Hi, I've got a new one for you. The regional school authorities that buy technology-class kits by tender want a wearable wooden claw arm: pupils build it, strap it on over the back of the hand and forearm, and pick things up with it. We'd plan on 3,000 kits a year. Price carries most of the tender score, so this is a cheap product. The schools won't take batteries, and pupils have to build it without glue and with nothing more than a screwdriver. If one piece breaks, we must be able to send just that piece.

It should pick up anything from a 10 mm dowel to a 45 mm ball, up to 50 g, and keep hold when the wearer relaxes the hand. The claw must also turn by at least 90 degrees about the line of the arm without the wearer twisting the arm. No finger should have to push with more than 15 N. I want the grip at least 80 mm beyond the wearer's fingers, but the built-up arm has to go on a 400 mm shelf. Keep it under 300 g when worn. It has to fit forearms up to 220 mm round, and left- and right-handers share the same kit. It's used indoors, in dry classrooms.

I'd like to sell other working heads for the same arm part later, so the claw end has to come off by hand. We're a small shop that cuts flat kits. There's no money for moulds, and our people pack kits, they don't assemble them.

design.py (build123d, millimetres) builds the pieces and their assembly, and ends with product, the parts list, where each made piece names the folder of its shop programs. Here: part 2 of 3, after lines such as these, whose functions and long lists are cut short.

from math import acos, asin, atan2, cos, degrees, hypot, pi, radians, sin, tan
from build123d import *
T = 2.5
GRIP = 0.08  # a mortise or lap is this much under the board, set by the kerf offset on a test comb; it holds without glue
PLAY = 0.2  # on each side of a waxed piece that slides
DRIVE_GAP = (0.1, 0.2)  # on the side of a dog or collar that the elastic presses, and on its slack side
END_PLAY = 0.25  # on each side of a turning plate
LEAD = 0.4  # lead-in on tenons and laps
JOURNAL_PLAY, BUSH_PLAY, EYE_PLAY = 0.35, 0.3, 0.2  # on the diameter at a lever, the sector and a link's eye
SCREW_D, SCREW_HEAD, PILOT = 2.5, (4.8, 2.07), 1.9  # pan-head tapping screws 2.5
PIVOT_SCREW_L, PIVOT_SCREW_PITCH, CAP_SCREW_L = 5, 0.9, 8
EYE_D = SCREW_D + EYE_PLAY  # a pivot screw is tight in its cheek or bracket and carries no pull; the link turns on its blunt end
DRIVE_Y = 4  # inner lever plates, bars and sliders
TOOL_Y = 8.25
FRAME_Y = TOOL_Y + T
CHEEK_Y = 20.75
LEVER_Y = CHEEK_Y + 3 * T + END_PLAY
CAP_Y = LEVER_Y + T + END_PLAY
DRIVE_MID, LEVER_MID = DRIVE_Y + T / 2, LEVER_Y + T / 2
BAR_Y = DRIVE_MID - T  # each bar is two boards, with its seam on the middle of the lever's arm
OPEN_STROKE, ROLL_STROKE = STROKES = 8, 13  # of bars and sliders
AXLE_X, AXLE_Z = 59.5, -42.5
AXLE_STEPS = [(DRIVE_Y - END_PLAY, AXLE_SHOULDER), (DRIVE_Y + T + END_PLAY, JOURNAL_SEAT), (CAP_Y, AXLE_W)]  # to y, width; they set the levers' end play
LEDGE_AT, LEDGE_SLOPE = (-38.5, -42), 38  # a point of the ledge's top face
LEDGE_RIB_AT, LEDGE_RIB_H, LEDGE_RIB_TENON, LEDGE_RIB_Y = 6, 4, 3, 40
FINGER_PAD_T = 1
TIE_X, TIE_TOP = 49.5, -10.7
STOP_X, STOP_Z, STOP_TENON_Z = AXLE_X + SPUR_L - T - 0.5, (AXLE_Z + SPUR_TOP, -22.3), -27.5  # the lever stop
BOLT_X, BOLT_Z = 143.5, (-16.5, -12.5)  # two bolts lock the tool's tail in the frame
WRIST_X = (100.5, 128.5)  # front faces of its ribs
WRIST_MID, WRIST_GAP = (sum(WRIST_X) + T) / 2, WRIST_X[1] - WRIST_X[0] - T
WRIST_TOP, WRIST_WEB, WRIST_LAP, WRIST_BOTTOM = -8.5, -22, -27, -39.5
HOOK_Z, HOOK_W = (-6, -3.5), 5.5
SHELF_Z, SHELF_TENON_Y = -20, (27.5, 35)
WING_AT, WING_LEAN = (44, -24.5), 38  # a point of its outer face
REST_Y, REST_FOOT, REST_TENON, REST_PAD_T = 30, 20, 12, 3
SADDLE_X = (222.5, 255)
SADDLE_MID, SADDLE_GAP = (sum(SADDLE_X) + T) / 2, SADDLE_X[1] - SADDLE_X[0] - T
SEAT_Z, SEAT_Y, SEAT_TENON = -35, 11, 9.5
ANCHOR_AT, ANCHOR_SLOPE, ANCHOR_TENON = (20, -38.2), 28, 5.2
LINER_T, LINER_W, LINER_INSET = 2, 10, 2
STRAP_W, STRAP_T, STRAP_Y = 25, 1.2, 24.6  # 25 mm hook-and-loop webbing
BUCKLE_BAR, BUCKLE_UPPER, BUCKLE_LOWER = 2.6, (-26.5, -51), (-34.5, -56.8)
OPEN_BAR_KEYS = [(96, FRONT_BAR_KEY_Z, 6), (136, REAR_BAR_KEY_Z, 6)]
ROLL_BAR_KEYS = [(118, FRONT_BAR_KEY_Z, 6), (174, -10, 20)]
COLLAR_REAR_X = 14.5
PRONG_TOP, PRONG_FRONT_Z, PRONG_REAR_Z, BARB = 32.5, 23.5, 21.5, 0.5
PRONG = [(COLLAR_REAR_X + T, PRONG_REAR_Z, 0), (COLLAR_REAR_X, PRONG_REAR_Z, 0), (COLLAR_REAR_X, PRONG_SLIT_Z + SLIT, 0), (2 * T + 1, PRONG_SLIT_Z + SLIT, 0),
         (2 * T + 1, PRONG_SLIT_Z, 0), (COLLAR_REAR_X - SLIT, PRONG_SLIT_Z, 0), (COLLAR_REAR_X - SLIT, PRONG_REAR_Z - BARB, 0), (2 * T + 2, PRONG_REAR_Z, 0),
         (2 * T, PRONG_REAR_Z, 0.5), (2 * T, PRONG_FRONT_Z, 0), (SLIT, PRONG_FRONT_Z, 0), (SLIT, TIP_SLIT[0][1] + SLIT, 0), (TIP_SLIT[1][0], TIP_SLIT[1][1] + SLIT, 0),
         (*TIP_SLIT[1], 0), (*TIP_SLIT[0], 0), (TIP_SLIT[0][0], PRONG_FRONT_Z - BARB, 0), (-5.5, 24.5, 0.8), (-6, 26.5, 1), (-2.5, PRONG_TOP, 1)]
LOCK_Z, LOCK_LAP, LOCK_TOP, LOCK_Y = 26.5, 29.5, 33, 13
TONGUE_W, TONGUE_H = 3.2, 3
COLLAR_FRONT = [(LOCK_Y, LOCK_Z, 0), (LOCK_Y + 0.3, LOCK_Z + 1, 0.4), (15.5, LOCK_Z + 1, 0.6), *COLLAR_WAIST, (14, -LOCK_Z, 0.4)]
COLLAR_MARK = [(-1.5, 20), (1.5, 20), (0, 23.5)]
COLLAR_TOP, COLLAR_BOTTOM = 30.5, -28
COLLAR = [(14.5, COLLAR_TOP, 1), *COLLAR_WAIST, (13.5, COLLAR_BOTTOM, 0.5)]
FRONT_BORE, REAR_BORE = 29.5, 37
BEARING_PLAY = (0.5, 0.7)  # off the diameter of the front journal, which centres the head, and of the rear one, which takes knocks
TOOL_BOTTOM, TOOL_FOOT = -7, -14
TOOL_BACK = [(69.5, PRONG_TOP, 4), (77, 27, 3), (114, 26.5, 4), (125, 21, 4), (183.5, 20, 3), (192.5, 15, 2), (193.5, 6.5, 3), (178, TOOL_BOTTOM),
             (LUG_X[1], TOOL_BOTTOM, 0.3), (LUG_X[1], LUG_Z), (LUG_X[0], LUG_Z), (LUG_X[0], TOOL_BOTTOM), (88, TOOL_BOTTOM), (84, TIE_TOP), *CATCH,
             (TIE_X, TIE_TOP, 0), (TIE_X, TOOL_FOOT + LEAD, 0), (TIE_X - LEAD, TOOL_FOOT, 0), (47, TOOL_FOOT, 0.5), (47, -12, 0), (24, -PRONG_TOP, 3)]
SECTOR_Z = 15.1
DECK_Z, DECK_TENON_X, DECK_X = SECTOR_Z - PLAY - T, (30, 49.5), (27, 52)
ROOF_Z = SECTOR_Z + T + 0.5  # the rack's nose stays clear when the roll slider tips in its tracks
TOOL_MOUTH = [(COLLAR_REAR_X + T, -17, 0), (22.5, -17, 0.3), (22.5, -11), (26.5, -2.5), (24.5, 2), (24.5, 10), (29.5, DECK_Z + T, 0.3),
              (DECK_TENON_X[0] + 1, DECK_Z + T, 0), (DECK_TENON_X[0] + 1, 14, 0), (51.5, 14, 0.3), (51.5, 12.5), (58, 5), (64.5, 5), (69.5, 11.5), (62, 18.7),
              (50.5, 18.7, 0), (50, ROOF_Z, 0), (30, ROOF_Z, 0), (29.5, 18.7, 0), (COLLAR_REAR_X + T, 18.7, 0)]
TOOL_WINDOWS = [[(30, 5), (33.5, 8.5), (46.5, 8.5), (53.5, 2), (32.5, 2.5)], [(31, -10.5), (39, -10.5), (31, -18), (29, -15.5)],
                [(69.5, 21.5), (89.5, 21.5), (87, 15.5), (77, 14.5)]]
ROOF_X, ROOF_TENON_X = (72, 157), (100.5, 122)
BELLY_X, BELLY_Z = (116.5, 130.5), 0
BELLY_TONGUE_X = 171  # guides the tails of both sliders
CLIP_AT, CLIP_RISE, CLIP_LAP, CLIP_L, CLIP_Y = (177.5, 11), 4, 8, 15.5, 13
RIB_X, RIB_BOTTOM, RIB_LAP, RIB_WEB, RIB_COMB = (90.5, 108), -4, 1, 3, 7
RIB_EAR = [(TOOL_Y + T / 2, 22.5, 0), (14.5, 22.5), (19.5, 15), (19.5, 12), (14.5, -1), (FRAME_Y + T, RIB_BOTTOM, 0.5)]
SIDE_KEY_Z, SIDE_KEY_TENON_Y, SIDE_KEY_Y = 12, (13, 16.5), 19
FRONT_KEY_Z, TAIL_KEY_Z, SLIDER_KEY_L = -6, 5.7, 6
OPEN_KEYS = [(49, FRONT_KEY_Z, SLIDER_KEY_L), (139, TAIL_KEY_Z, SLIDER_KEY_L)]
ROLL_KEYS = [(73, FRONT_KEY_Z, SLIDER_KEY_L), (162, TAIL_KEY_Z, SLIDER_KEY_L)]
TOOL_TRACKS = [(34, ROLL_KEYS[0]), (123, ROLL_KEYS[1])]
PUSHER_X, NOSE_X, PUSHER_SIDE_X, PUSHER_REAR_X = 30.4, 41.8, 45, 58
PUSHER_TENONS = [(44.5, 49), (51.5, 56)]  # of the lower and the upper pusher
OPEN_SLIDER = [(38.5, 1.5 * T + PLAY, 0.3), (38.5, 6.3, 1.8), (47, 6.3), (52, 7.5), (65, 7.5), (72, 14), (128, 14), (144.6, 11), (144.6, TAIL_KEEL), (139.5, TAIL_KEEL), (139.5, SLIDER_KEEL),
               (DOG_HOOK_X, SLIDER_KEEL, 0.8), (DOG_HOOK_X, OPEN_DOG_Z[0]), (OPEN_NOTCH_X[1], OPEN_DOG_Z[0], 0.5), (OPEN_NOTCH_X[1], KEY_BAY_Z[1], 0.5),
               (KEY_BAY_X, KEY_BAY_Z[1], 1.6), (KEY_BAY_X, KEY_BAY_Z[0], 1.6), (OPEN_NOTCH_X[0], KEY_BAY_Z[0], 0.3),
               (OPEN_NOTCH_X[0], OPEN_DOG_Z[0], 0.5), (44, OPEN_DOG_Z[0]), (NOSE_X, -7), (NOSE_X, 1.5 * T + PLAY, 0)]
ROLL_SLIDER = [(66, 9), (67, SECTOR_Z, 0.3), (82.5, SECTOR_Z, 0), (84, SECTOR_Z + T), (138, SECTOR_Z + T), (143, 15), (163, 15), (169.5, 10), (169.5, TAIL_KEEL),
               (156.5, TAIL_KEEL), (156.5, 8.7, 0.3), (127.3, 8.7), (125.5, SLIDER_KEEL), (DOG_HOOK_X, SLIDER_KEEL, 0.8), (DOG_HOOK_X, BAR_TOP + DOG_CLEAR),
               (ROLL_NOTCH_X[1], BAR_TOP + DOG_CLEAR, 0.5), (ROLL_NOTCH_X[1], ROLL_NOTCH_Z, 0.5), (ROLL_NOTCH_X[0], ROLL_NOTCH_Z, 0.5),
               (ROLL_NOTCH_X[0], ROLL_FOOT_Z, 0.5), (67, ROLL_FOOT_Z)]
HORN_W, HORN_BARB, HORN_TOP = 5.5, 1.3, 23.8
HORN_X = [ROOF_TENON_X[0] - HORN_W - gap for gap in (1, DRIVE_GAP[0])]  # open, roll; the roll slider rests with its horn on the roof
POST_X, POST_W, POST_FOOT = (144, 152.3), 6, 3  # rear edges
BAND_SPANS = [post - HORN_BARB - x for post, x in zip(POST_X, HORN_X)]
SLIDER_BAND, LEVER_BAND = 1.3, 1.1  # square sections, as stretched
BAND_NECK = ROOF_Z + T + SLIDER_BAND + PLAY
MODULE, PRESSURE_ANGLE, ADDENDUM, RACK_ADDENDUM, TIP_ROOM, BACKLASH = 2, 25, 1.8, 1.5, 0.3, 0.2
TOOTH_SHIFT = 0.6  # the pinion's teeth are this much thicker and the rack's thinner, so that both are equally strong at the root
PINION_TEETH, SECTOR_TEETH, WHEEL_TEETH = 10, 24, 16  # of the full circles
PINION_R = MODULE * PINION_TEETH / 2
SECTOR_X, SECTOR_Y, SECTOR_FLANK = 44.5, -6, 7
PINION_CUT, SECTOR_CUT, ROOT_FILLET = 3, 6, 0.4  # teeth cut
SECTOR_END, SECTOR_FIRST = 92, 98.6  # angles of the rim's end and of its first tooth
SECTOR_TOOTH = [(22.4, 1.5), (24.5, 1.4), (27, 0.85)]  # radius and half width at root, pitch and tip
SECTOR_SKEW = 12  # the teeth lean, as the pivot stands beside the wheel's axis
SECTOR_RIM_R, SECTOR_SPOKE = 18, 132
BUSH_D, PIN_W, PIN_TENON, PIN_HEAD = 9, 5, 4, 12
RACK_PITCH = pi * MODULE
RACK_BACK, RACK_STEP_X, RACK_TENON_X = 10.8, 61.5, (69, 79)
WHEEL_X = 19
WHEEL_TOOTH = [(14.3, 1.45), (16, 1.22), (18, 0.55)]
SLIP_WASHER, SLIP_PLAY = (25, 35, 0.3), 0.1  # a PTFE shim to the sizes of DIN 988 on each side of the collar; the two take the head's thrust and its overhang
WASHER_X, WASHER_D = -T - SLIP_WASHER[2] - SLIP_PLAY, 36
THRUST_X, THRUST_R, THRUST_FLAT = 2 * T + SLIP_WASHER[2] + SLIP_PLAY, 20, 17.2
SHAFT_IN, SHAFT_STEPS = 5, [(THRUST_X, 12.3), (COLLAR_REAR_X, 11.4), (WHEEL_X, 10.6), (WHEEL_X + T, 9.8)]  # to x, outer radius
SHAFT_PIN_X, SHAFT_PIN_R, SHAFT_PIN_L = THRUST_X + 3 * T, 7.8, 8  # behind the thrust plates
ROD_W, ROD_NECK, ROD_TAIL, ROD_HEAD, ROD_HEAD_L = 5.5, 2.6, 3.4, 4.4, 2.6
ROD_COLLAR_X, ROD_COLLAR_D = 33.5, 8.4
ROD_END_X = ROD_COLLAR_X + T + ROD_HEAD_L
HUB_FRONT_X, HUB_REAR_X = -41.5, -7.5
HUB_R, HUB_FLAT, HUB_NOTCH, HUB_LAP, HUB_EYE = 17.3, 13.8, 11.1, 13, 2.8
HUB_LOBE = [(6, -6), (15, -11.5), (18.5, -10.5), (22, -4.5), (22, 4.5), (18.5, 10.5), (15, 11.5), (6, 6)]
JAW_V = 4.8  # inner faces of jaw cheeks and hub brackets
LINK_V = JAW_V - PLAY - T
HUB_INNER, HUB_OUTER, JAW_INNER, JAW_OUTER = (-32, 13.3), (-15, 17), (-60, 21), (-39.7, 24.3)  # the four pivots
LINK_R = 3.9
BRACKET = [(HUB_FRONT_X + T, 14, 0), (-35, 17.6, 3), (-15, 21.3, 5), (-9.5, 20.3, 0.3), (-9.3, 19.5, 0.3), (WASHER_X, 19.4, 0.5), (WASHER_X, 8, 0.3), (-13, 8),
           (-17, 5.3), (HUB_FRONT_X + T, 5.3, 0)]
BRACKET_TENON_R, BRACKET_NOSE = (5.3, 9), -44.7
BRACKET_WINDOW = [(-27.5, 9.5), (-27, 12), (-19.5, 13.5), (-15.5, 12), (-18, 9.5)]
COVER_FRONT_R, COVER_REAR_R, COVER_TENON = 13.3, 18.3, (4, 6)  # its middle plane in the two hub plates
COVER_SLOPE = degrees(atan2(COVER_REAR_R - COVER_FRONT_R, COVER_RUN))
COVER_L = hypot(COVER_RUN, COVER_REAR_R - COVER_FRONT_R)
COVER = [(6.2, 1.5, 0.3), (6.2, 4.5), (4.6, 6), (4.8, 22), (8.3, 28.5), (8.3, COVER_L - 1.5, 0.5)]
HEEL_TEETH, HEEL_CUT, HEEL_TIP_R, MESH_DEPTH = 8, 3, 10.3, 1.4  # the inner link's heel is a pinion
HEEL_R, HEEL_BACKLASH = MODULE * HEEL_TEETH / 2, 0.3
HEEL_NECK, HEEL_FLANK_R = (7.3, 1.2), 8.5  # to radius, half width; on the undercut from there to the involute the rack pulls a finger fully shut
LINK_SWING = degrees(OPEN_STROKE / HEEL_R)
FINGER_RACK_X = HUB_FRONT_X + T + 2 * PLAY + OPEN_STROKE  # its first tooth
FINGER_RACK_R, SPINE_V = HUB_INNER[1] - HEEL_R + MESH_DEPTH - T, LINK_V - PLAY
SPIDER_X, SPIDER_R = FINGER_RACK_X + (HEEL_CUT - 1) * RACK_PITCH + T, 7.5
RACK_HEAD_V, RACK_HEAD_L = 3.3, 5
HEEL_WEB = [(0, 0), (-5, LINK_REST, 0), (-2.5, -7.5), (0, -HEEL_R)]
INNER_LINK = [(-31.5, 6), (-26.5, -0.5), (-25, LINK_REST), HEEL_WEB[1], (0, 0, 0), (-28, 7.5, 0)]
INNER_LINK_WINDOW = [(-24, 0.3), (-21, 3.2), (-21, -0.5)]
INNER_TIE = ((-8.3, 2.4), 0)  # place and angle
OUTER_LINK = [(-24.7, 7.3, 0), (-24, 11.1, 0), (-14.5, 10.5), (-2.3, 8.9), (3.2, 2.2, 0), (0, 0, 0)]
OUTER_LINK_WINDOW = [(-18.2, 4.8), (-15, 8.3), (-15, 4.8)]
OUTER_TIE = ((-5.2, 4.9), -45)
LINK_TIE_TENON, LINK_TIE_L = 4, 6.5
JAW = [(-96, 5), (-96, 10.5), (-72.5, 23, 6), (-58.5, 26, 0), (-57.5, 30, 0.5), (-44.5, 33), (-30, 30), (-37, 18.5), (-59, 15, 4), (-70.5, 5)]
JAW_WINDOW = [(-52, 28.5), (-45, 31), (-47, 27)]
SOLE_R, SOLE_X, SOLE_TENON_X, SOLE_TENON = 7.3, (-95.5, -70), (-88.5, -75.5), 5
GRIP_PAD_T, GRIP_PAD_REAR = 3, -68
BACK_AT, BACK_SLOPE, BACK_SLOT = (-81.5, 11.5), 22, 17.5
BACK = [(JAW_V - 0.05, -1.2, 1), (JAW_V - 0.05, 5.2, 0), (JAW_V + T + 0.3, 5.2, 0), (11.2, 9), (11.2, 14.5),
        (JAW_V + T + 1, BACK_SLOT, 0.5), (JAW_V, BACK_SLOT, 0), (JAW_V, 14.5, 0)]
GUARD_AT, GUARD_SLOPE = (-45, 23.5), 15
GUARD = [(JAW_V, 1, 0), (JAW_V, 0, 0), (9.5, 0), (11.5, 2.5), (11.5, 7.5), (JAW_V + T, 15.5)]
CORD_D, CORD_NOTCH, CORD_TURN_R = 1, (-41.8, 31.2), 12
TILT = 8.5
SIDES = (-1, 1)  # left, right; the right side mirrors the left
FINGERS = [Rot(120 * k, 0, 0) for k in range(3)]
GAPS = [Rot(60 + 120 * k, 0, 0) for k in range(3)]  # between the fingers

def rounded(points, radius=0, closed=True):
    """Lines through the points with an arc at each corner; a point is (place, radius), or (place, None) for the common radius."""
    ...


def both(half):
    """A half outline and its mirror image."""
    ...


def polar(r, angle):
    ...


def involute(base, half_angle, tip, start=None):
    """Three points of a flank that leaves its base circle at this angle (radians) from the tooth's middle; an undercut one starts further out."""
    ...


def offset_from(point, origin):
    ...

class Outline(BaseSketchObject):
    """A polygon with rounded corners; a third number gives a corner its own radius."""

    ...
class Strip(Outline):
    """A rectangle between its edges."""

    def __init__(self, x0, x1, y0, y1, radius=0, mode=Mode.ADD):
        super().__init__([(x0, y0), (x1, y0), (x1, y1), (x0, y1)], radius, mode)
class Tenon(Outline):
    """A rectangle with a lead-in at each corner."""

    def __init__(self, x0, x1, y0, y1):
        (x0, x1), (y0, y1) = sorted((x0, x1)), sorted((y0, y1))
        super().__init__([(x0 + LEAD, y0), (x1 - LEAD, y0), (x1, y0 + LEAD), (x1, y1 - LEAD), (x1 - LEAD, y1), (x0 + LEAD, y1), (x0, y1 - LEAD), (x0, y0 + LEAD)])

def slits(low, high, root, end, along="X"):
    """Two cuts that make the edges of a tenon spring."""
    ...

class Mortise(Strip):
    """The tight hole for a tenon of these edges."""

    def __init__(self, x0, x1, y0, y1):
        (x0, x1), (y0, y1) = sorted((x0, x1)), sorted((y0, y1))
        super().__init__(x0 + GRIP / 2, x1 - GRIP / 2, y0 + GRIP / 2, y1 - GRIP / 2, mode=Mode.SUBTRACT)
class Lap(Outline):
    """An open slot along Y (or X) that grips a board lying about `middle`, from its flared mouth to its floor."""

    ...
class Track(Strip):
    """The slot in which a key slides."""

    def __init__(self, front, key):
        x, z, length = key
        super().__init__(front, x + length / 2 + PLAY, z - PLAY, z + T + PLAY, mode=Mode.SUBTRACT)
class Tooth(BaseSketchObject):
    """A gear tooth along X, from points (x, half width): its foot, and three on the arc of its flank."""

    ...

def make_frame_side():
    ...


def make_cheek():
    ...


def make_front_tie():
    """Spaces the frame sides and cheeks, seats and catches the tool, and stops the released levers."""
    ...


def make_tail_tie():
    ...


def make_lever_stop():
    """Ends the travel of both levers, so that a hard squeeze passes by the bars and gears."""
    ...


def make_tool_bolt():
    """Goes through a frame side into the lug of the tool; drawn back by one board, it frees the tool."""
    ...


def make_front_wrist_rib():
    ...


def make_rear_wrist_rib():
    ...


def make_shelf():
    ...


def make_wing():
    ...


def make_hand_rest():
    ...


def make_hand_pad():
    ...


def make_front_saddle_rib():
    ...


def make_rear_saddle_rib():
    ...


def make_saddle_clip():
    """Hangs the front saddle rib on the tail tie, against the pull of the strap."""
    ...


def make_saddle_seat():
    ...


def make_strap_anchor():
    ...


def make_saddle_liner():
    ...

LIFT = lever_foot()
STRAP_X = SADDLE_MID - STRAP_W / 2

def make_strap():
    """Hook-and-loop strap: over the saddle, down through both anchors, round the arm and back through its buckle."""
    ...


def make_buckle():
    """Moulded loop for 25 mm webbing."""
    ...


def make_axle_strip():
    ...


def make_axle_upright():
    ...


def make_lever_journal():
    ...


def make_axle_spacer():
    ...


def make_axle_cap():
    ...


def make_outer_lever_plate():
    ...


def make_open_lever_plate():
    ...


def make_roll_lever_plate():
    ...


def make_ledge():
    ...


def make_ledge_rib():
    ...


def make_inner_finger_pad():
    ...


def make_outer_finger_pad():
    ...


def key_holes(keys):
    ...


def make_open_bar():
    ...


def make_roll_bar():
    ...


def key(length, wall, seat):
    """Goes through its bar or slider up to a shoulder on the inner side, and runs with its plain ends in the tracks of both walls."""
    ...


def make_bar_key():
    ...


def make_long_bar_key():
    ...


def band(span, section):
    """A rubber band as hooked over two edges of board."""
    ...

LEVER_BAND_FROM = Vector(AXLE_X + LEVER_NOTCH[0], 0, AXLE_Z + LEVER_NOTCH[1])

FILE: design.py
LEVER_BAND_TO = Vector(WRIST_X[0] + T + PLAY, 0, HOOK_Z[0] - 0.9)


def make_lever_band():
    return band((LEVER_BAND_TO - LEVER_BAND_FROM).length, LEVER_BAND)


# ---------------------------------------------------------------- tool body

def make_tool_side():
    """The barbs of its two prongs snap over the collar plates, and the barb of its leg into the front tie."""
    with BuildPart() as part:
        with BuildSketch():
            Outline([*PRONG, *TOOL_BACK, *[(x, -z, r) for x, z, r in PRONG[::-1]], *TOOL_MOUTH], 1.5)
            for s in SIDES:
                Lap(T / 2, s * PRONG_TOP, s * LOCK_LAP)
            Strip(DECK_TENON_X[0] + GRIP / 2, DECK_TENON_X[1] - GRIP / 2, DECK_Z, SECTOR_Z, mode=Mode.SUBTRACT)
            for window in TOOL_WINDOWS:
                Outline(window, 0.9, Mode.SUBTRACT)
            for track in TOOL_TRACKS:
                Track(*track)
            Mortise(*ROOF_TENON_X, ROOF_Z, ROOF_Z + T)
            Mortise(*BELLY_X, BELLY_Z, BELLY_Z + T)
            Mortise(BOLT_X, BOLT_X + T, *BOLT_Z)
            for x in RIB_X:
                Lap(x + T / 2, TOOL_BOTTOM, RIB_LAP)
            with Locations(Location(CLIP_AT, CLIP_RISE)):
                Lap(0, CLIP_L, CLIP_LAP, along="X")
        extrude(amount=T)
    return part.part


def side_tenons(ends):
    """Springy tenons into both tool sides."""
    with BuildSketch() as tenons:
        Tenon(*ends, -TOOL_Y - T, TOOL_Y + T)
        for s in SIDES:
            add(slits(*ends, s * TOOL_Y, s * (TOOL_Y + 2 * T), along="Y"), mode=Mode.SUBTRACT)
    return tenons.sketch


def make_deck():
    """Carries the sector."""
    with BuildPart() as part:
        with BuildSketch():
            Strip(*DECK_X, -TOOL_Y, TOOL_Y, 0.5)
            add(side_tenons(DECK_TENON_X))
            Mortise(SECTOR_X - PIN_TENON / 2, SECTOR_X + PIN_TENON / 2, SECTOR_Y - T / 2, SECTOR_Y + T / 2)
        extrude(amount=T)
    return part.part


def make_roof():
    """Carries the posts of the sliders' bands; their horns stand in its open notches."""
    with BuildPart() as part:
        with BuildSketch():
            Strip(*ROOF_X, -TOOL_Y, TOOL_Y, 1)
            add(side_tenons(ROOF_TENON_X))
            for s, x, stroke, post in zip(SIDES, HORN_X, STROKES, POST_X):
                Strip(x - stroke - 1, ROOF_TENON_X[0], s * (DRIVE_Y - PLAY), s * (TOOL_Y + 1), mode=Mode.SUBTRACT)
                Mortise(post - POST_W, post, s * DRIVE_Y, s * (DRIVE_Y + T))
        extrude(amount=T)
    return part.part


def make_band_post():
    """Goes up through the roof to its foot, and takes the band's pull in its own plane."""
    with BuildPart() as part:
        with BuildSketch():
            Strip(-POST_W - POST_FOOT, POST_FOOT, ROOF_Z - T, ROOF_Z, LEAD)
            Strip(-POST_W, 0, ROOF_Z - 1, HORN_TOP, 0.8)
            Strip(-HORN_BARB, 1, ROOF_Z + T, BAND_NECK, mode=Mode.SUBTRACT)
        extrude(amount=T)
    return part.part


def make_slider_band():
    return band(BAND_SPANS[0], SLIDER_BAND)


def make_roll_slider_band():
    return band(BAND_SPANS[1], SLIDER_BAND)


def make_belly_tie():
    """The tails of both sliders run beside its tongue."""
    with BuildPart() as part:
        with BuildSketch():
            Strip(BELLY_X[0] - 2, BELLY_X[1] - 1, -TOOL_Y, TOOL_Y, 0.5)
            Strip(BELLY_X[0], BELLY_TONGUE_X, PLAY - DRIVE_Y, DRIVE_Y - PLAY, 1)
            add(side_tenons(BELLY_X))
        extrude(amount=T)
    return part.part


def make_tail_clip():
    with BuildPart() as part:
        with BuildSketch():
            Outline(both([(TOOL_Y + T + 1.2, 0, 0.3), (CLIP_Y, 5), (CLIP_Y, CLIP_L - 2.5), (TOOL_Y + T, CLIP_L + 1)]), 1.5)
            for s in SIDES:
                Lap(s * (TOOL_Y + T / 2), 0, CLIP_LAP)
        extrude(amount=T)
    return part.part


def make_body_rib():
    """Clips both tool sides together from below, guides the sliders and stands in a notch of each frame side."""
    with BuildPart() as part:
        with BuildSketch():
            Outline(both([(TOOL_Y + T / 2, RIB_COMB, 0), *RIB_EAR]), 1.2)
            for s in SIDES:
                Strip(s * (DRIVE_Y - PLAY), s * (DRIVE_Y + T + PLAY), RIB_WEB, RIB_COMB + 1, mode=Mode.SUBTRACT)
                Lap(s * (TOOL_Y + T / 2), RIB_EAR[0][1], RIB_LAP)
                Mortise(s * SIDE_KEY_TENON_Y[0], s * SIDE_KEY_TENON_Y[1], SIDE_KEY_Z, SIDE_KEY_Z + T)
        extrude(amount=T)
    return part.part


def make_side_key():
    half = (RIB_X[1] - RIB_X[0] - T) / 2
    with BuildPart() as part:
        with BuildSketch():
            Strip(-half, half, TOOL_Y + T, SIDE_KEY_Y, 0.4)
            Tenon(-half - T, half + T, *SIDE_KEY_TENON_Y)
        extrude(amount=T)
    return part.part


def horn(x):
    """Stands through the roof and takes a slider's return band."""
    with BuildSketch() as hook:
        Outline([(x - 3, 9, 0), (x + HORN_W + 4, 9, 0), (x + HORN_W, ROOF_Z - 0.5, 0), (x + HORN_W, HORN_TOP), (x - HORN_BARB, HORN_TOP), (x - HORN_BARB, BAND_NECK),
                 (x, BAND_NECK, 0), (x, ROOF_Z - 0.5, 0)], 0.6)
    return hook.sketch


def make_open_slider():
    with BuildPart() as part:
        with BuildSketch():
            Outline(OPEN_SLIDER, 1)
            add(horn(HORN_X[0]))
            add(key_holes(OPEN_KEYS), mode=Mode.SUBTRACT)
            for k, tenon in enumerate(PUSHER_TENONS):
                Mortise(*tenon, (k - 0.5) * T, (k + 0.5) * T)
        extrude(amount=T)
    return part.part


def make_roll_slider():
    with BuildPart() as part:
        with BuildSketch():
            Outline(ROLL_SLIDER, 1)
            add(horn(HORN_X[1]))
            Tenon(*RACK_TENON_X, SECTOR_Z - 1, SECTOR_Z + T)
            add(key_holes(ROLL_KEYS), mode=Mode.SUBTRACT)
        extrude(amount=T)
    return part.part


def make_slider_key():
    return key(SLIDER_KEY_L, TOOL_Y, DRIVE_Y)


def pusher(tenon):
    """Two of these cross the open slider and run between the walls. The floor of the T-slot pushes the rod's round end, and its lips pull the rod's collar."""
    wall, lips, room = TOOL_Y - PLAY, ROD_HEAD / 2 + PLAY, ROD_COLLAR_D / 2 + 2 * PLAY
    back, floor = ROD_COLLAR_X - DRIVE_GAP[0], ROD_END_X + DRIVE_GAP[1]
    slot = both([(lips + 2 * LEAD, PUSHER_X - LEAD, 0), (lips, PUSHER_X + LEAD, 0), (lips, back, 0), (room, back, 0.3), (room, floor, 1.2)])
    with BuildPart() as part:
        with BuildSketch():
            Outline([(PUSHER_X, -wall), (NOSE_X, -wall, LEAD), (NOSE_X, -DRIVE_Y, 0), (PUSHER_REAR_X, -DRIVE_Y, LEAD), (PUSHER_REAR_X, 0),
                     (PUSHER_SIDE_X, wall), (PUSHER_X, wall)], 1.5)
            Tenon(*tenon, -DRIVE_Y - T - LEAD, 0)
            Outline([(x, y, r) for y, x, r in slot], mode=Mode.SUBTRACT)
        extrude(amount=T)
    return part.part


def make_pusher():
    return pusher(PUSHER_TENONS[0])


def make_upper_pusher():
    return pusher(PUSHER_TENONS[1])


def make_rack():
    line, slope = SECTOR_Y + PINION_R, tan(radians(PRESSURE_ANGLE))
    tip, root, half = line - RACK_ADDENDUM, line + ADDENDUM + TIP_ROOM, (RACK_PITCH - BACKLASH) / 4 - TOOTH_SHIFT / 2
    shank, rear = TOOL_Y - PLAY, RACK_TENON_X[1] + 3
    with BuildPart() as part:
        with BuildSketch():
            Outline([(SECTOR_X - half + RACK_ADDENDUM * slope, tip, 0.3), (rear, tip), (rear, shank), (RACK_STEP_X + 0.5, shank, 0.3),
                     (RACK_STEP_X, RACK_BACK), (SECTOR_X + 3, RACK_BACK), (SECTOR_X - half - (root - line) * slope, root)], 0.6)
            gap = RACK_PITCH / 2 - half
            with Locations(*[(SECTOR_X + (k + 0.5) * RACK_PITCH, 0) for k in range(2)]):
                Outline(both([(gap + (RACK_ADDENDUM + 1) * slope, tip - 1, 0), (gap - (root - line) * slope, root)]), 0.4, Mode.SUBTRACT)
            Mortise(*RACK_TENON_X, DRIVE_Y, DRIVE_Y + T)
        extrude(amount=T)
    return part.part


def make_sector():
    """Turned by the rack on its small radius; its large radius meshes across the top of the roll wheel."""
    pressure, root, rim = radians(PRESSURE_ANGLE), PINION_R - RACK_ADDENDUM - TIP_ROOM, SECTOR_TOOTH[0][0]
    flank = involute(PINION_R * cos(pressure), ((RACK_PITCH - BACKLASH) / 4 + TOOTH_SHIFT / 2) / PINION_R + tan(pressure) - pressure, PINION_R + ADDENDUM)
    pinion_step, step = 360 / PINION_TEETH, 360 / SECTOR_TEETH
    with BuildPart() as part:
        with BuildSketch() as blank:
            Circle(rim)
            Outline([(0, 0), *[polar(2 * rim, angle) for angle in (SECTOR_END, 180, 270)]], mode=Mode.INTERSECT)
            with BuildSketch(mode=Mode.SUBTRACT):
                Circle(SECTOR_RIM_R)
                Outline([(0, 0), polar(2 * rim, SECTOR_SPOKE), polar(2 * rim, 0)], mode=Mode.INTERSECT)
            Circle(root)
            Strip(-rim, rim, -2 * rim, -SECTOR_FLANK, mode=Mode.SUBTRACT)
            with PolarLocations(0, PINION_CUT, 90 - 1.5 * pinion_step, PINION_CUT * pinion_step):
                Tooth((root - 1, flank[0][1]), flank)
            fillet([v for v in blank.vertices() if abs(hypot(v.X, v.Y) - root) < 0.01 and v.Y > 0 and v.X > -root / 2 - 1], ROOT_FILLET)
            with PolarLocations(0, SECTOR_CUT, SECTOR_FIRST, SECTOR_CUT * step):
                Tooth((rim - 1, SECTOR_TOOTH[0][1]), [(rim - 0.3, SECTOR_TOOTH[0][1]), *SECTOR_TOOTH[1:]], SECTOR_SKEW)
            Circle(BUSH_D / 2, mode=Mode.SUBTRACT)
        extrude(amount=T)
    return part.part


def make_sector_bush():
    with BuildPart() as part:
        with BuildSketch():
            Circle((BUSH_D - BUSH_PLAY) / 2)
            Mortise(-PIN_W / 2, PIN_W / 2, -T / 2, T / 2)
        extrude(amount=T)
    return part.part


def make_sector_pin():
    """Its shoulder stops on the deck, and leaves the sector free under its head."""
    head = SECTOR_Z + T + PLAY
    with BuildPart() as part:
        with BuildSketch():
            Tenon(-PIN_TENON / 2, PIN_TENON / 2, DECK_Z, head)
            Strip(-PIN_W / 2, PIN_W / 2, DECK_Z + T, head + 1)
            Strip(-PIN_HEAD / 2, PIN_HEAD / 2, head, head + 3, 0.8)
        extrude(amount=T)
    return part.part


def make_collar_front():
    with BuildPart() as part:
        with BuildSketch():
            Outline(both(COLLAR_FRONT))
            for s in SIDES:
                with Locations((0, s * LOCK_Z)):
                    SlotOverall(2 * TONGUE_H, TONGUE_W, rotation=90)
                for y in SIDES:
                    Lap(y * (TOOL_Y + T / 2), s * (LOCK_Z + LEAD), s * PRONG_FRONT_Z)
            Outline(COLLAR_MARK, mode=Mode.SUBTRACT)
            Circle(FRONT_BORE / 2, mode=Mode.SUBTRACT)
        extrude(amount=T)
    return part.part


def collar_plate(bore, notch):
    with BuildPart() as part:
        with BuildSketch():
            Outline(both(COLLAR))
            for s in SIDES:
                Lap(s * (TOOL_Y + T / 2), COLLAR_TOP, notch)
                Lap(s * (TOOL_Y + T / 2), COLLAR_BOTTOM, -notch)
            Circle(bore / 2, mode=Mode.SUBTRACT)
        extrude(amount=T)
    return part.part

def make_collar_middle():
    return collar_plate(FRONT_BORE, PRONG_FRONT_Z)


def make_collar_rear():
    return collar_plate(REAR_BORE, PRONG_REAR_Z)


def make_collar_lock():
    """Drops into both prongs in front of the middle plate, and takes the head's forward thrust; the front plate's tongue stands in its notch."""
    with BuildPart() as part:
        with BuildSketch():
            Outline(both([(7, LOCK_TOP, 8), (LOCK_Y, LOCK_TOP - 0.6, 1), (LOCK_Y, LOCK_Z, 0)]))
            for s in SIDES:
                Lap(s * (TOOL_Y + T / 2), LOCK_Z, LOCK_LAP)
            with Locations((0, LOCK_Z)):
                SlotOverall(2 * TONGUE_H, TONGUE_W - GRIP, rotation=90, mode=Mode.SUBTRACT)
        extrude(amount=T)
    return part.part


# ---------------------------------------------------------------- head

def shaft_holes(step):
    """The mortises of the three shaft strips at one of their steps, and the push rod's guide."""
    with BuildSketch() as holes:
        with PolarLocations(0, 3, 30):
            Strip(SHAFT_IN + GRIP / 2, SHAFT_STEPS[step][1] - GRIP / 2, (GRIP - T) / 2, (T - GRIP) / 2)
        Rectangle(ROD_W + 2 * PLAY, T + 2 * PLAY)
    return holes.sketch


def shaft_disc(d, step):
    with BuildPart() as part:
        with BuildSketch():
            Circle(d / 2)
            add(shaft_holes(step), mode=Mode.SUBTRACT)
        extrude(amount=T)
    return part.part


def make_thrust_washer():
    return shaft_disc(WASHER_D, 0)


def make_slip_washer():
    bore, outside, thickness = SLIP_WASHER
    with BuildPart() as part:
        with BuildSketch():
            Circle(outside / 2)
            Circle(bore / 2, mode=Mode.SUBTRACT)
        extrude(amount=thickness)
    return part.part


def make_front_journal():
    return shaft_disc(FRONT_BORE - BEARING_PLAY[0], 0)


def make_rear_journal():
    """Its three cross slots shut the shaft pins in."""
    with BuildPart() as part:
        with BuildSketch():
            Circle((REAR_BORE - BEARING_PLAY[1]) / 2)
            add(shaft_holes(2), mode=Mode.SUBTRACT)
            with PolarLocations(SHAFT_PIN_R, 3, 30):
                Rectangle(T + 2 * PLAY, SHAFT_PIN_L + 4 * PLAY, mode=Mode.SUBTRACT)
        extrude(amount=T)
    return part.part


def make_thrust_plate():
    with BuildPart() as part:
        with BuildSketch():
            Circle(THRUST_R)
            RegularPolygon(THRUST_FLAT, 3, major_radius=False, rotation=30, mode=Mode.INTERSECT)
            add(shaft_holes(1), mode=Mode.SUBTRACT)
        extrude(amount=T)
    return part.part


def make_roll_wheel():
    with BuildPart() as part:
        with BuildSketch():
            root, half = WHEEL_TOOTH[0]
            Circle(hypot(root, half) + 0.05)
            with PolarLocations(0, WHEEL_TEETH):
                Tooth((root - 1, half), WHEEL_TOOTH)
            add(shaft_holes(3), mode=Mode.SUBTRACT)
        extrude(amount=T)
    return part.part


def make_shaft_strip():
    """Its head bears on the hub's rear plate; each step seats a disc."""
    with BuildPart() as part:
        with BuildSketch():
            Outline([(HUB_REAR_X - 3, SHAFT_IN), (HUB_REAR_X, SHAFT_IN, 0), (HUB_REAR_X, SHAFT_STEPS[0][1] + 1.5), (HUB_REAR_X - 3, SHAFT_STEPS[0][1] + 1.5)], LEAD)
            for x, r in SHAFT_STEPS:
                Outline([(HUB_REAR_X, SHAFT_IN, 0), (x, SHAFT_IN), (x, r), (HUB_REAR_X, r, 0)], LEAD)
            Mortise(SHAFT_PIN_X, SHAFT_PIN_X + T, SHAFT_PIN_R - T / 2, SHAFT_PIN_R + T / 2)
        extrude(amount=T)
    return part.part


def make_shaft_pin():
    """Goes through a shaft strip behind the thrust plates, so that the push rod can't force the head out."""
    with BuildPart() as part:
        with BuildSketch():
            Tenon(-SHAFT_PIN_L / 2, SHAFT_PIN_L / 2, -T / 2, T / 2)
        extrude(amount=T)
    return part.part


def cover_mortise(r, width):
    """A slanted tenon takes a taller mortise."""
    height = T / cos(radians(COVER_SLOPE)) + T * tan(radians(COVER_SLOPE))
    with BuildSketch() as holes:
        with PolarLocations(r, 3, 30):
            Rectangle(height, width - GRIP)
    return holes.sketch


def make_hub_rear():
    with BuildPart() as part:
        with BuildSketch():
            Circle(HUB_LAP + 1.5)
            with PolarLocations(0, 3, 30):
                Outline(HUB_LOBE, 2)
            with PolarLocations(0, 3):
                for s in SIDES:
                    Lap(s * (JAW_V + T / 2), HUB_LOBE[3][0], HUB_LAP)
            add(shaft_holes(0), mode=Mode.SUBTRACT)
            add(cover_mortise(COVER_REAR_R, COVER_TENON[1]), mode=Mode.SUBTRACT)
        extrude(amount=T)
    return part.part


def make_hub_front():
    """The floor of each notch is the shut stop of a finger."""
    with BuildPart() as part:
        with BuildSketch():
            Circle(HUB_R)
            with PolarLocations(0, 3):
                Strip(-HUB_R, HUB_R, HUB_FLAT, 2 * HUB_R, mode=Mode.SUBTRACT)
                Strip(-JAW_V, JAW_V, HUB_NOTCH, 2 * HUB_R, mode=Mode.SUBTRACT)
                for s in SIDES:
                    Mortise(s * JAW_V, s * (JAW_V + T), *BRACKET_TENON_R)
            RegularPolygon(HUB_EYE, 3, rotation=30, mode=Mode.SUBTRACT)
            add(cover_mortise(COVER_FRONT_R, COVER_TENON[0]), mode=Mode.SUBTRACT)
        extrude(amount=T)
    return part.part


def make_hub_bracket():
    with BuildPart() as part:
        with BuildSketch():
            Outline(BRACKET, 1.5)
            Outline([(HUB_FRONT_X + T, BRACKET_TENON_R[0], 0), (HUB_FRONT_X + T, BRACKET_TENON_R[1], 0), (HUB_FRONT_X - 0.5, BRACKET_TENON_R[1], 0),
                     (BRACKET_NOSE, BRACKET_TENON_R[1] - 0.8), (BRACKET_NOSE, BRACKET_TENON_R[0] + 0.5), (HUB_FRONT_X - 0.5, BRACKET_TENON_R[0], 0)], 0.8)
            Outline(BRACKET_WINDOW, 0.5, Mode.SUBTRACT)
            Lap(HUB_REAR_X + T / 2, 8, HUB_LAP)
            with Locations(HUB_INNER, HUB_OUTER):
                Circle(PILOT / 2, mode=Mode.SUBTRACT)
        extrude(amount=T)
    return part.part


def make_hub_cover():
    with BuildPart() as part:
        with BuildSketch():
            Outline(both(COVER), 1.5)
            Tenon(-COVER_TENON[0] / 2, COVER_TENON[0] / 2, -T / 2 + 0.1, 3)
            Tenon(-COVER_TENON[1] / 2, COVER_TENON[1] / 2, COVER_L - 3, COVER_L + T / 2 - 0.1)
        extrude(amount=T)
    return part.part


def make_push_rod():
    """The spider and the collar go onto its two necks from the side, so that push and pull both bear on shoulders."""
    with BuildPart() as part:
        with BuildSketch():
            Strip(SPIDER_X - 1, ROD_END_X - 1, -ROD_NECK / 2, ROD_NECK / 2)
            Strip(SPIDER_X - RACK_HEAD_L, SPIDER_X + GRIP / 2, -ROD_W / 2, ROD_W / 2, LEAD / 2)
            Strip(SPIDER_X + T - GRIP / 2, PUSHER_X - 2 * PLAY, -ROD_W / 2, ROD_W / 2, LEAD / 2)
            Strip(0, ROD_COLLAR_X + GRIP / 2, -ROD_TAIL / 2, ROD_TAIL / 2)
            head = both([(ROD_HEAD / 2, ROD_COLLAR_X + T - GRIP / 2, 0), (ROD_HEAD / 2, ROD_END_X - 0.7), (0.8, ROD_END_X, 2)])
            Outline([(x, y, *r) for y, x, *r in head], 0.8)
        extrude(amount=T)
    return part.part


def fork_slot(width, floor, mouth):
    """An open slot along Y that grips a neck of this width, with a flared mouth."""
    half = (width - GRIP) / 2
    with BuildSketch() as slot:
        Outline(both([(half, floor), (half, mouth - LEAD), (half + LEAD, mouth), (half + LEAD, mouth + LEAD)]))
    return slot.sketch


def make_rod_collar():
    """Turns with the rod behind the pushers' lips, so that the claw is pulled shut at any angle of roll."""
    with BuildPart() as part:
        with BuildSketch():
            Circle(ROD_COLLAR_D / 2)
            add(fork_slot(ROD_NECK, -T / 2, ROD_COLLAR_D / 2 - LEAD / 2), mode=Mode.SUBTRACT)
        extrude(amount=T)
    return part.part


def make_spider():
    """Carries the three finger racks on the push rod; its arms run between the brackets."""
    with BuildPart() as part:
        with BuildSketch():
            with PolarLocations(0, 3):
                Outline(both([(LINK_V + T, 0, 0), (LINK_V + T, SPIDER_R)]), 1.5)
            rack_slot, rod_slot = fork_slot(2 * SPINE_V, FINGER_RACK_R, SPIDER_R), fork_slot(ROD_NECK, -T / 2, FINGER_RACK_R)
            with PolarLocations(0, 3):
                add(rack_slot, mode=Mode.SUBTRACT)
            add(rod_slot, mode=Mode.SUBTRACT)
        extrude(amount=T)
    return part.part


def make_finger_rack():
    """Its spine runs between the two plates of an inner link, and its square teeth stand out to both of them; the spider lies between its last tooth and its head."""
    with BuildPart() as part:
        with BuildSketch():
            Tenon(FINGER_RACK_X, SPIDER_X + T + 1, -SPINE_V, SPINE_V)
            Strip(SPIDER_X + T - GRIP / 2, SPIDER_X + T + RACK_HEAD_L, -RACK_HEAD_V, RACK_HEAD_V, LEAD / 2)
            with Locations(*[(FINGER_RACK_X + T / 2 + k * RACK_PITCH, 0) for k in range(HEEL_CUT)]):
                RectangleRounded(T, 2 * (LINK_V + T), LEAD)
        extrude(amount=T)
    return part.part


def heel():
    """Teeth for a rack with square flanks: involutes of the pitch circle, on necks that clear its corners. The first is cut back to clear the hub's front plate."""
    root, half = HEEL_R - MESH_DEPTH - 0.3, (RACK_PITCH - T - HEEL_BACKLASH) / 2 / HEEL_R
    first, step = degrees((FINGER_RACK_X - HUB_INNER[0] - HEEL_BACKLASH / 2) / HEEL_R - half) - 90, 360 / HEEL_TEETH
    with BuildSketch() as teeth:
        Circle(root)
        Outline([(0, 0), *[polar(2 * HEEL_R, first + k * step) for k in (-0.5, 1, HEEL_CUT - 1 + half * HEEL_TEETH / 2 / pi)]], mode=Mode.INTERSECT)
        with PolarLocations(0, HEEL_CUT, first, HEEL_CUT * step):
            Strip(root - 0.5, HEEL_NECK[0], -HEEL_NECK[1], HEEL_NECK[1])
            Tooth(HEEL_NECK, involute(HEEL_R, half, HEEL_TIP_R, HEEL_FLANK_R))
        Outline(HEEL_WEB)
        with Locations(Rot(0, 0, LINK_SWING)):
            Strip(-2 * HEEL_R, HUB_FRONT_X + T + PLAY - HUB_INNER[0], -2 * HEEL_R, 0, mode=Mode.SUBTRACT)
    return teeth.sketch


def link_plate(outline, far, window, tie, pull, teeth=None):
    """The cord and the grip always pull the inner link (1) and push the outer one (-1). The eyes are set off by their play, so that the loaded jaw lies true."""
    shift = Vector(far).normalized() * (pull * EYE_PLAY / 2)
    with BuildPart() as part:
        with BuildSketch():
            SlotCenterPoint((far[0] / 2, far[1] / 2), far, 2 * LINK_R)
            Outline(outline, 1.5)
            if teeth:
                add(teeth)
            Outline(window, mode=Mode.SUBTRACT)
            with Locations(Location(*tie)):
                Mortise(-LINK_TIE_TENON / 2, LINK_TIE_TENON / 2, -T / 2, T / 2)
            with Locations(shift, Vector(far) - shift):
                Circle(EYE_D / 2, mode=Mode.SUBTRACT)
        extrude(amount=T)
    return part.part


def make_inner_link():
    return link_plate(INNER_LINK, offset_from(JAW_INNER, HUB_INNER), INNER_LINK_WINDOW, INNER_TIE, 1, heel())


def make_outer_link():
    return link_plate(OUTER_LINK, offset_from(JAW_OUTER, HUB_OUTER), OUTER_LINK_WINDOW, OUTER_TIE, -1)


def make_link_tie():
    with BuildPart() as part:
        with BuildSketch():
            Rectangle(LINK_TIE_L, 2 * LINK_V)
            Tenon(-LINK_TIE_TENON / 2, LINK_TIE_TENON / 2, -LINK_V - T, LINK_V + T)
        extrude(amount=T)
    return part.part


def make_jaw_cheek():
    with BuildPart() as part:
        with BuildSketch():
            Outline(JAW, 1.8)
            Outline(JAW_WINDOW, 0.5, Mode.SUBTRACT)
            for x in SOLE_TENON_X:
                Mortise(x - SOLE_TENON / 2, x + SOLE_TENON / 2, SOLE_R, SOLE_R + T)
            with Locations(Location(BACK_AT, BACK_SLOPE)):
                Mortise(0, BACK_SLOT + GRIP / 2, -T / 2, T / 2)
            with Locations(Location(GUARD_AT, -GUARD_SLOPE)):
                Strip(-GUARD[-1][1] - 1, 0, (GRIP - T) / 2, (T - GRIP) / 2, mode=Mode.SUBTRACT)
            with Locations((CORD_NOTCH[0], CORD_NOTCH[1] + 2)):
                SlotOverall(4, CORD_D + 0.3, rotation=90, mode=Mode.SUBTRACT)
            with Locations(JAW_INNER, JAW_OUTER):
                Circle(PILOT / 2, mode=Mode.SUBTRACT)
        extrude(amount=T)
    return part.part


def make_jaw_sole():
    with BuildPart() as part:
        with BuildSketch():
            Strip(*SOLE_X, -JAW_V, JAW_V, 0.5)
            for x in SOLE_TENON_X:
                Tenon(x - SOLE_TENON / 2, x + SOLE_TENON / 2, -JAW_V - T, JAW_V + T)
        extrude(amount=T)
    return part.part


def make_jaw_back():
    with BuildPart() as part:
        with BuildSketch():
            Outline(both(BACK), 1.5)
        extrude(amount=T)
    return part.part


def make_knuckle_guard():
    with BuildPart() as part:
        with BuildSketch():
            Outline(both(GUARD), 1.5)
        extrude(amount=T)
    return part.part


def make_grip_pad():
    with BuildPart() as part:
        with BuildSketch():
            Strip(SOLE_X[0], GRIP_PAD_REAR, PLAY - JAW_V, JAW_V - PLAY, 0.5)
        extrude(amount=GRIP_PAD_T)
    return part.part


CORD_V = JAW_V + T + CORD_D / 2 + 0.05
CORD_WRAP = (SCREW_HEAD[0] + CORD_D) / 2 + 0.05


def make_knuckle_cord():
    """Goes over the knuckle, ahead of the jaw's rear screws, behind the hub's front screws, and on under the covers to the next finger."""
    run = offset_from(HUB_INNER, JAW_OUTER)
    drop = CORD_WRAP * tan((pi / 2 + atan2(run[1], run[0]) + asin(2 * CORD_WRAP / hypot(*run))) / 2)
    top, rear = CORD_NOTCH[1] + CORD_D / 2 + 0.15, HUB_INNER[0] + CORD_WRAP
    gap = CORD_TURN_R * cos(pi / 3) + CORD_V * sin(pi / 3)
    half = [(CORD_NOTCH[0], CORD_V, top, 0.9), (JAW_OUTER[0] - CORD_WRAP, CORD_V, JAW_OUTER[1] - drop, CORD_WRAP), (rear, CORD_V, HUB_INNER[1] + drop, CORD_WRAP),
            (rear, CORD_V, CORD_TURN_R, 1), (rear, gap * sin(pi / 3), gap * cos(pi / 3), 0)]
    path = rounded([(Vector(x, s * v, r), bend) for s in SIDES for x, v, r, bend in half[::s]], closed=False)
    with BuildPart() as part:
        with BuildSketch(Plane(path @ 0, z_dir=path % 0)):
            Circle(CORD_D / 2)
        sweep(path=path)
    return part.part


def screw(length, point):
    """Pan-head screw with a cross recess; its point is (radius, length)."""
    r, (d, h) = SCREW_D / 2, SCREW_HEAD
    with BuildPart() as part:
        with BuildSketch(Plane.XZ):
            Outline([(0, -length), (point[0], -length), (r, point[1] - length), (r, 0), (d / 2, 0), (d / 2, h, 1), (0, h)])
        revolve(axis=Axis.Z)
        for plane in (Plane.XZ, Plane.YZ):
            with BuildSketch(plane):
                Outline(both([(1.4, h), (0.4, h - 1.3)]))
            extrude(amount=0.3, both=True, mode=Mode.SUBTRACT)
    return part.part


def make_pivot_screw():
    return screw(PIVOT_SCREW_L, (0.9, 0.4))


def make_cap_screw():
    return screw(CAP_SCREW_L, (0.25, 2))


# ---------------------------------------------------------------- places

POSE = Pos(0, 0, LIFT) * Rot(0, TILT, 0)
X, Y, Z = Vector(1, 0, 0), Vector(0, 1, 0), Vector(0, 0, 1)


def laid(middle, x_way, y_way, thickness=T, on=Location()):
    """The place of a flat piece whose middle plane passes through `middle`."""
    normal = x_way.cross(y_way)
    return POSE * on * Plane(Vector(middle) - normal * (thickness / 2), x_way, normal).location


def lengthwise(side, inner_face, at=(0, 0), on=Location()):
    return laid((at[0], side * (inner_face + T / 2), at[1]), X, Z, on=on)


def across(front_face, up=1, thickness=T):
    return laid((front_face + thickness / 2, 0, 0), Y * up, Z * up, thickness)


def level(underside, x=0, y=0, side=1, thickness=T, on=Location()):
    return laid((x, y, underside + thickness / 2), X, Y * side, thickness, on)


def keyed(side, x, underside, _):
    return laid((x, 0, underside + T / 2), X * -side, Y * -side)


def slope(angle):
    """The way that rises to the rear by this angle."""
    return Vector(cos(radians(angle)), 0, sin(radians(angle)))


def flare(side, angle):
    """The way that rises outward by this angle."""
    return Vector(0, side * cos(radians(angle)), sin(radians(angle)))


def spot(x, y, z, on=Location()):
    return list((POSE * on * Pos(x, y, z)).position)


def way(direction, on=Location()):
    return list(((POSE * on * Pos(direction)).position - (POSE * on).position).normalized())


def copies(name, *numbers):
    return [f"{name}-{n}" for n in numbers]


def pair(name, k):
    """The two copies that finger k has."""
    return copies(name, 2 * k + 1, 2 * k + 2)


def pressed(first, second):
    return [[a, b, "press"] for a in first for b in second]


def put(names, direction=None, travel=0, on=Location()):
    return {"put": names, **({"from": way(direction, on), "travel": travel} if direction else {})}


def led(names, *moves, on=Location()):
    """Put in by several straight moves, listed from the place outward."""
    return {"put": names, "path": [[move.length * v for v in way(move, on)] for move in moves]}


def group(name, *steps):
    return {"group": name, "steps": list(steps)}


if __name__ == "__main__":
    axle = (AXLE_X, AXLE_Z)
    ledge_way, ledge_up = slope(LEDGE_SLOPE), slope(LEDGE_SLOPE + 90)
    ledge_top = Vector(AXLE_X + LEDGE_AT[0], 0, AXLE_Z + LEDGE_AT[1])
    band_way = (LEVER_BAND_TO - LEVER_BAND_FROM).normalized()
    buckle_way = Vector(0, *offset_from(BUCKLE_LOWER, BUCKLE_UPPER))
    buckle_way = (buckle_way - slope(TILT) * buckle_way.dot(slope(TILT))).normalized()
    buckle_middle = Vector(STRAP_X, (BUCKLE_UPPER[0] + BUCKLE_LOWER[0]) / 2, (BUCKLE_UPPER[1] + BUCKLE_LOWER[1]) / 2) + slope(TILT) * (STRAP_W / 2 / cos(radians(TILT)))
    anchors = [Vector(SADDLE_MID, s * ANCHOR_AT[0], ANCHOR_AT[1]) for s in SIDES]
    liners = [at - flare(s, 90 - ANCHOR_SLOPE) * ((T + LINER_T) / 2) - flare(s, -ANCHOR_SLOPE) * LINER_INSET for s, at in zip(SIDES, anchors)]
    band_z = ROOF_Z + T + PLAY / 2
    pivots = (HUB_INNER, HUB_OUTER, JAW_INNER, JAW_OUTER)

    frame_side, cheek, shelf, wing = make_frame_side(), make_cheek(), make_shelf(), make_wing()
    strap_anchor, saddle_liner = make_strap_anchor(), make_saddle_liner()
    lever_journal, axle_spacer, axle_cap, cap_screw = make_lever_journal(), make_axle_spacer(), make_axle_cap(), make_cap_screw()
    outer_lever_plate, ledge, ledge_rib = make_outer_lever_plate(), make_ledge(), make_ledge_rib()
    inner_finger_pad, outer_finger_pad, lever_band = make_inner_finger_pad(), make_outer_finger_pad(), make_lever_band()
    bar_key, slider_key, tool_side, body_rib, side_key = make_bar_key(), make_slider_key(), make_tool_side(), make_body_rib(), make_side_key()
    open_bar, roll_bar, band_post, collar_lock = make_open_bar(), make_roll_bar(), make_band_post(), make_collar_lock()
    front_journal, thrust_plate, shaft_strip, slip_washer = make_front_journal(), make_thrust_plate(), make_shaft_strip(), make_slip_washer()
    finger_rack, shaft_pin, tool_bolt = make_finger_rack(), make_shaft_pin(), make_tool_bolt()
    hub_bracket, hub_cover, inner_link, outer_link, link_tie = make_hub_bracket(), make_hub_cover(), make_inner_link(), make_outer_link(), make_link_tie()
    jaw_cheek, jaw_sole, jaw_back, knuckle_guard = make_jaw_cheek(), make_jaw_sole(), make_jaw_back(), make_knuckle_guard()
    grip_pad, knuckle_cord, pivot_screw = make_grip_pad(), make_knuckle_cord(), make_pivot_screw()

    assembly = Compound(children=[
        *[lengthwise(s, FRAME_Y) * frame_side for s in SIDES],  # Frame side
        *[lengthwise(s, CHEEK_Y) * cheek for s in SIDES],  # Cheek
        across(TIE_X) * make_front_tie(),  # Front tie-1
        across(SADDLE_X[0]) * make_tail_tie(),  # Tail tie-1
        across(STOP_X) * make_lever_stop(),  # Lever stop-1
        *[laid((BOLT_X + T / 2, 0, 0), Y * s, Z) * tool_bolt for s in SIDES],  # Tool bolt
        across(WRIST_X[0]) * make_front_wrist_rib(),  # Front wrist rib-1
        across(WRIST_X[1]) * make_rear_wrist_rib(),  # Rear wrist rib-1
        *[level(SHELF_Z, WRIST_MID, side=s) * shelf for s in SIDES],  # Shelf
        *[laid(Vector(WRIST_MID, s * WING_AT[0], WING_AT[1]) - flare(s, WING_LEAN) * (T / 2), X, flare(s, WING_LEAN + 90)) * wing for s in SIDES],  # Wing
        level(WRIST_BOTTOM, WRIST_MID) * make_hand_rest(),  # Hand rest-1
        level(WRIST_BOTTOM - REST_PAD_T, WRIST_MID, thickness=REST_PAD_T) * make_hand_pad(),  # Hand pad-1
        across(SADDLE_X[0]) * make_front_saddle_rib(),  # Front saddle rib-1
        across(SADDLE_X[1]) * make_rear_saddle_rib(),  # Rear saddle rib-1
        laid((SADDLE_X[0], 0, 0), X, Z) * make_saddle_clip(),  # Saddle clip-1
        level(SEAT_Z, SADDLE_MID) * make_saddle_seat(),  # Saddle seat-1
        *[laid(at, X, flare(s, -ANCHOR_SLOPE)) * strap_anchor for s, at in zip(SIDES, anchors)],  # Strap anchor
        *[laid(at, X, flare(s, -ANCHOR_SLOPE), LINER_T) * saddle_liner for s, at in zip(SIDES, liners)],  # Saddle liner
        *[level(SEAT_Z - LINER_T, SADDLE_MID, s * SEAT_Y / 2, thickness=LINER_T) * saddle_liner for s in SIDES],  # Saddle liner
        laid((STRAP_X, 0, 0), Y, Z, 0) * make_strap(),  # Strap-1
        laid(buckle_middle, slope(TILT), buckle_way, 0) * make_buckle(),  # Buckle-1
        laid((AXLE_X, 0, AXLE_Z), -Y, X) * make_axle_strip(),  # Axle strip-1
        laid((AXLE_X, 0, AXLE_Z), Y, Z) * make_axle_upright(),  # Axle upright-1
        *[lengthwise(s, y - END_PLAY, axle) * lever_journal for y in (DRIVE_Y, LEVER_Y) for s in SIDES],  # Lever journal
        *[lengthwise(s, y, axle) * axle_spacer for y in (AXLE_STEPS[1][0], CHEEK_Y + T, CHEEK_Y + 2 * T) for s in SIDES],  # Axle spacer
        *[lengthwise(s, CAP_Y, axle) * axle_cap for s in SIDES],  # Axle cap
        *[laid((AXLE_X, s * (CAP_Y + T), AXLE_Z), X, Z * -s, 0) * cap_screw for s in SIDES],  # Cap screw
        *[lengthwise(s, LEVER_Y, axle) * outer_lever_plate for s in SIDES],  # Outer lever plate
        lengthwise(-1, DRIVE_Y, axle) * make_open_lever_plate(),  # Open lever plate-1
        lengthwise(1, DRIVE_Y, axle) * make_roll_lever_plate(),  # Roll lever plate-1
        *[laid(ledge_top - ledge_up * (T / 2), ledge_way, Y * s) * ledge for s in SIDES],  # Ledge
        *[laid(ledge_top - ledge_up * T + ledge_way * (LEDGE_RIB_AT + T / 2), Y * s, -ledge_up) * ledge_rib for s in SIDES],  # Ledge rib
        *[laid(ledge_top + ledge_up * (FINGER_PAD_T / 2), ledge_way, Y * s, FINGER_PAD_T) * inner_finger_pad for s in SIDES],  # Inner finger pad
        *[laid(ledge_top + ledge_up * (FINGER_PAD_T / 2), ledge_way, Y * s, FINGER_PAD_T) * outer_finger_pad for s in SIDES],  # Outer finger pad
        laid(LEVER_BAND_FROM - Y * LEVER_MID, band_way, Y, LEVER_BAND) * lever_band,  # Open lever band-1
        laid(LEVER_BAND_FROM + Y * LEVER_MID, band_way, Y, LEVER_BAND) * lever_band,  # Roll lever band-1
        *[lengthwise(-1, BAR_Y + k * T) * open_bar for k in range(2)],  # Open bar
        *[lengthwise(1, BAR_Y + k * T) * roll_bar for k in range(2)],  # Roll bar
        *[keyed(-1, *place) * bar_key for place in OPEN_BAR_KEYS],  # Bar key
        keyed(1, *ROLL_BAR_KEYS[0]) * bar_key,  # Bar key-3
        keyed(1, *ROLL_BAR_KEYS[1]) * make_long_bar_key(),  # Long bar key-1
        *[lengthwise(s, TOOL_Y) * tool_side for s in SIDES],  # Tool side
        level(DECK_Z) * make_deck(),  # Deck-1
        level(ROOF_Z) * make_roof(),  # Roof-1
        level(BELLY_Z) * make_belly_tie(),  # Belly tie-1
        laid((CLIP_AT[0], 0, CLIP_AT[1]), Y, slope(CLIP_RISE)) * make_tail_clip(),  # Tail clip-1
        *[across(x) * body_rib for x in RIB_X],  # Body rib
        *[level(SIDE_KEY_Z, (sum(RIB_X) + T) / 2, side=s) * side_key for s in SIDES],  # Side key
        *[lengthwise(s, DRIVE_Y, (x, 0)) * band_post for s, x in zip(SIDES, POST_X)],  # Band post
        level(band_z, HORN_X[0], -DRIVE_MID, thickness=SLIDER_BAND) * make_slider_band(),  # Slider band-1
        level(band_z, HORN_X[1], DRIVE_MID, thickness=SLIDER_BAND) * make_roll_slider_band(),  # Roll slider band-1
        lengthwise(-1, DRIVE_Y) * make_open_slider(),  # Open slider-1
        lengthwise(1, DRIVE_Y) * make_roll_slider(),  # Roll slider-1
        *[keyed(s, *place) * slider_key for s, keys in zip(SIDES, (OPEN_KEYS, ROLL_KEYS)) for place in keys],  # Slider key
        level(-T / 2) * make_pusher(),  # Pusher-1
        level(T / 2) * make_upper_pusher(),  # Upper pusher-1
        level(SECTOR_Z) * make_rack(),  # Rack-1
        level(SECTOR_Z, SECTOR_X, SECTOR_Y) * make_sector(),  # Sector-1
        level(SECTOR_Z, SECTOR_X, SECTOR_Y) * make_sector_bush(),  # Sector bush-1
        laid((SECTOR_X, SECTOR_Y, 0), X, Z) * make_sector_pin(),  # Sector pin-1
        across(0) * make_collar_front(),  # Collar front-1
        across(T) * make_collar_middle(),  # Collar middle-1
        across(COLLAR_REAR_X) * make_collar_rear(),  # Collar rear-1
        *[across(0, up) * collar_lock for up in (1, -1)],  # Collar lock
        across(WASHER_X) * make_thrust_washer(),  # Thrust washer-1
        *[across(x, thickness=SLIP_WASHER[2]) * slip_washer for x in (WASHER_X + T, THRUST_X - SLIP_WASHER[2])],  # Slip washer
        *[across(k * T - SLIP_PLAY) * front_journal for k in range(2)],  # Front journal
        *[across(THRUST_X + k * T) * thrust_plate for k in range(3)],  # Thrust plate
        across(COLLAR_REAR_X) * make_rear_journal(),  # Rear journal-1
        across(WHEEL_X) * make_roll_wheel(),  # Roll wheel-1
        *[laid((0, 0, 0), X, Z, on=gap) * shaft_strip for gap in GAPS],  # Shaft strip
        *[laid((SHAFT_PIN_X + T / 2, 0, SHAFT_PIN_R), Y, Z, on=gap) * shaft_pin for gap in GAPS],  # Shaft pin
        across(HUB_REAR_X) * make_hub_rear(),  # Hub rear-1
        across(HUB_FRONT_X) * make_hub_front(),  # Hub front-1

        *[lengthwise(s, JAW_V, on=finger) * hub_bracket for finger in FINGERS for s in SIDES],  # Hub bracket
        *[laid((HUB_FRONT_X + T / 2, 0, COVER_FRONT_R), Y, slope(COVER_SLOPE), on=gap) * hub_cover for gap in GAPS],  # Hub cover
        level(-T / 2) * make_push_rod(),  # Push rod-1
        across(SPIDER_X) * make_spider(),  # Spider-1
        *[level(FINGER_RACK_R, on=finger) * finger_rack for finger in FINGERS],  # Finger rack
        across(ROD_COLLAR_X) * make_rod_collar(),  # Rod collar-1
        *[lengthwise(s, LINK_V, HUB_INNER, finger) * inner_link for finger in FINGERS for s in SIDES],  # Inner link
        *[lengthwise(s, LINK_V, HUB_OUTER, finger) * outer_link for finger in FINGERS for s in SIDES],  # Outer link
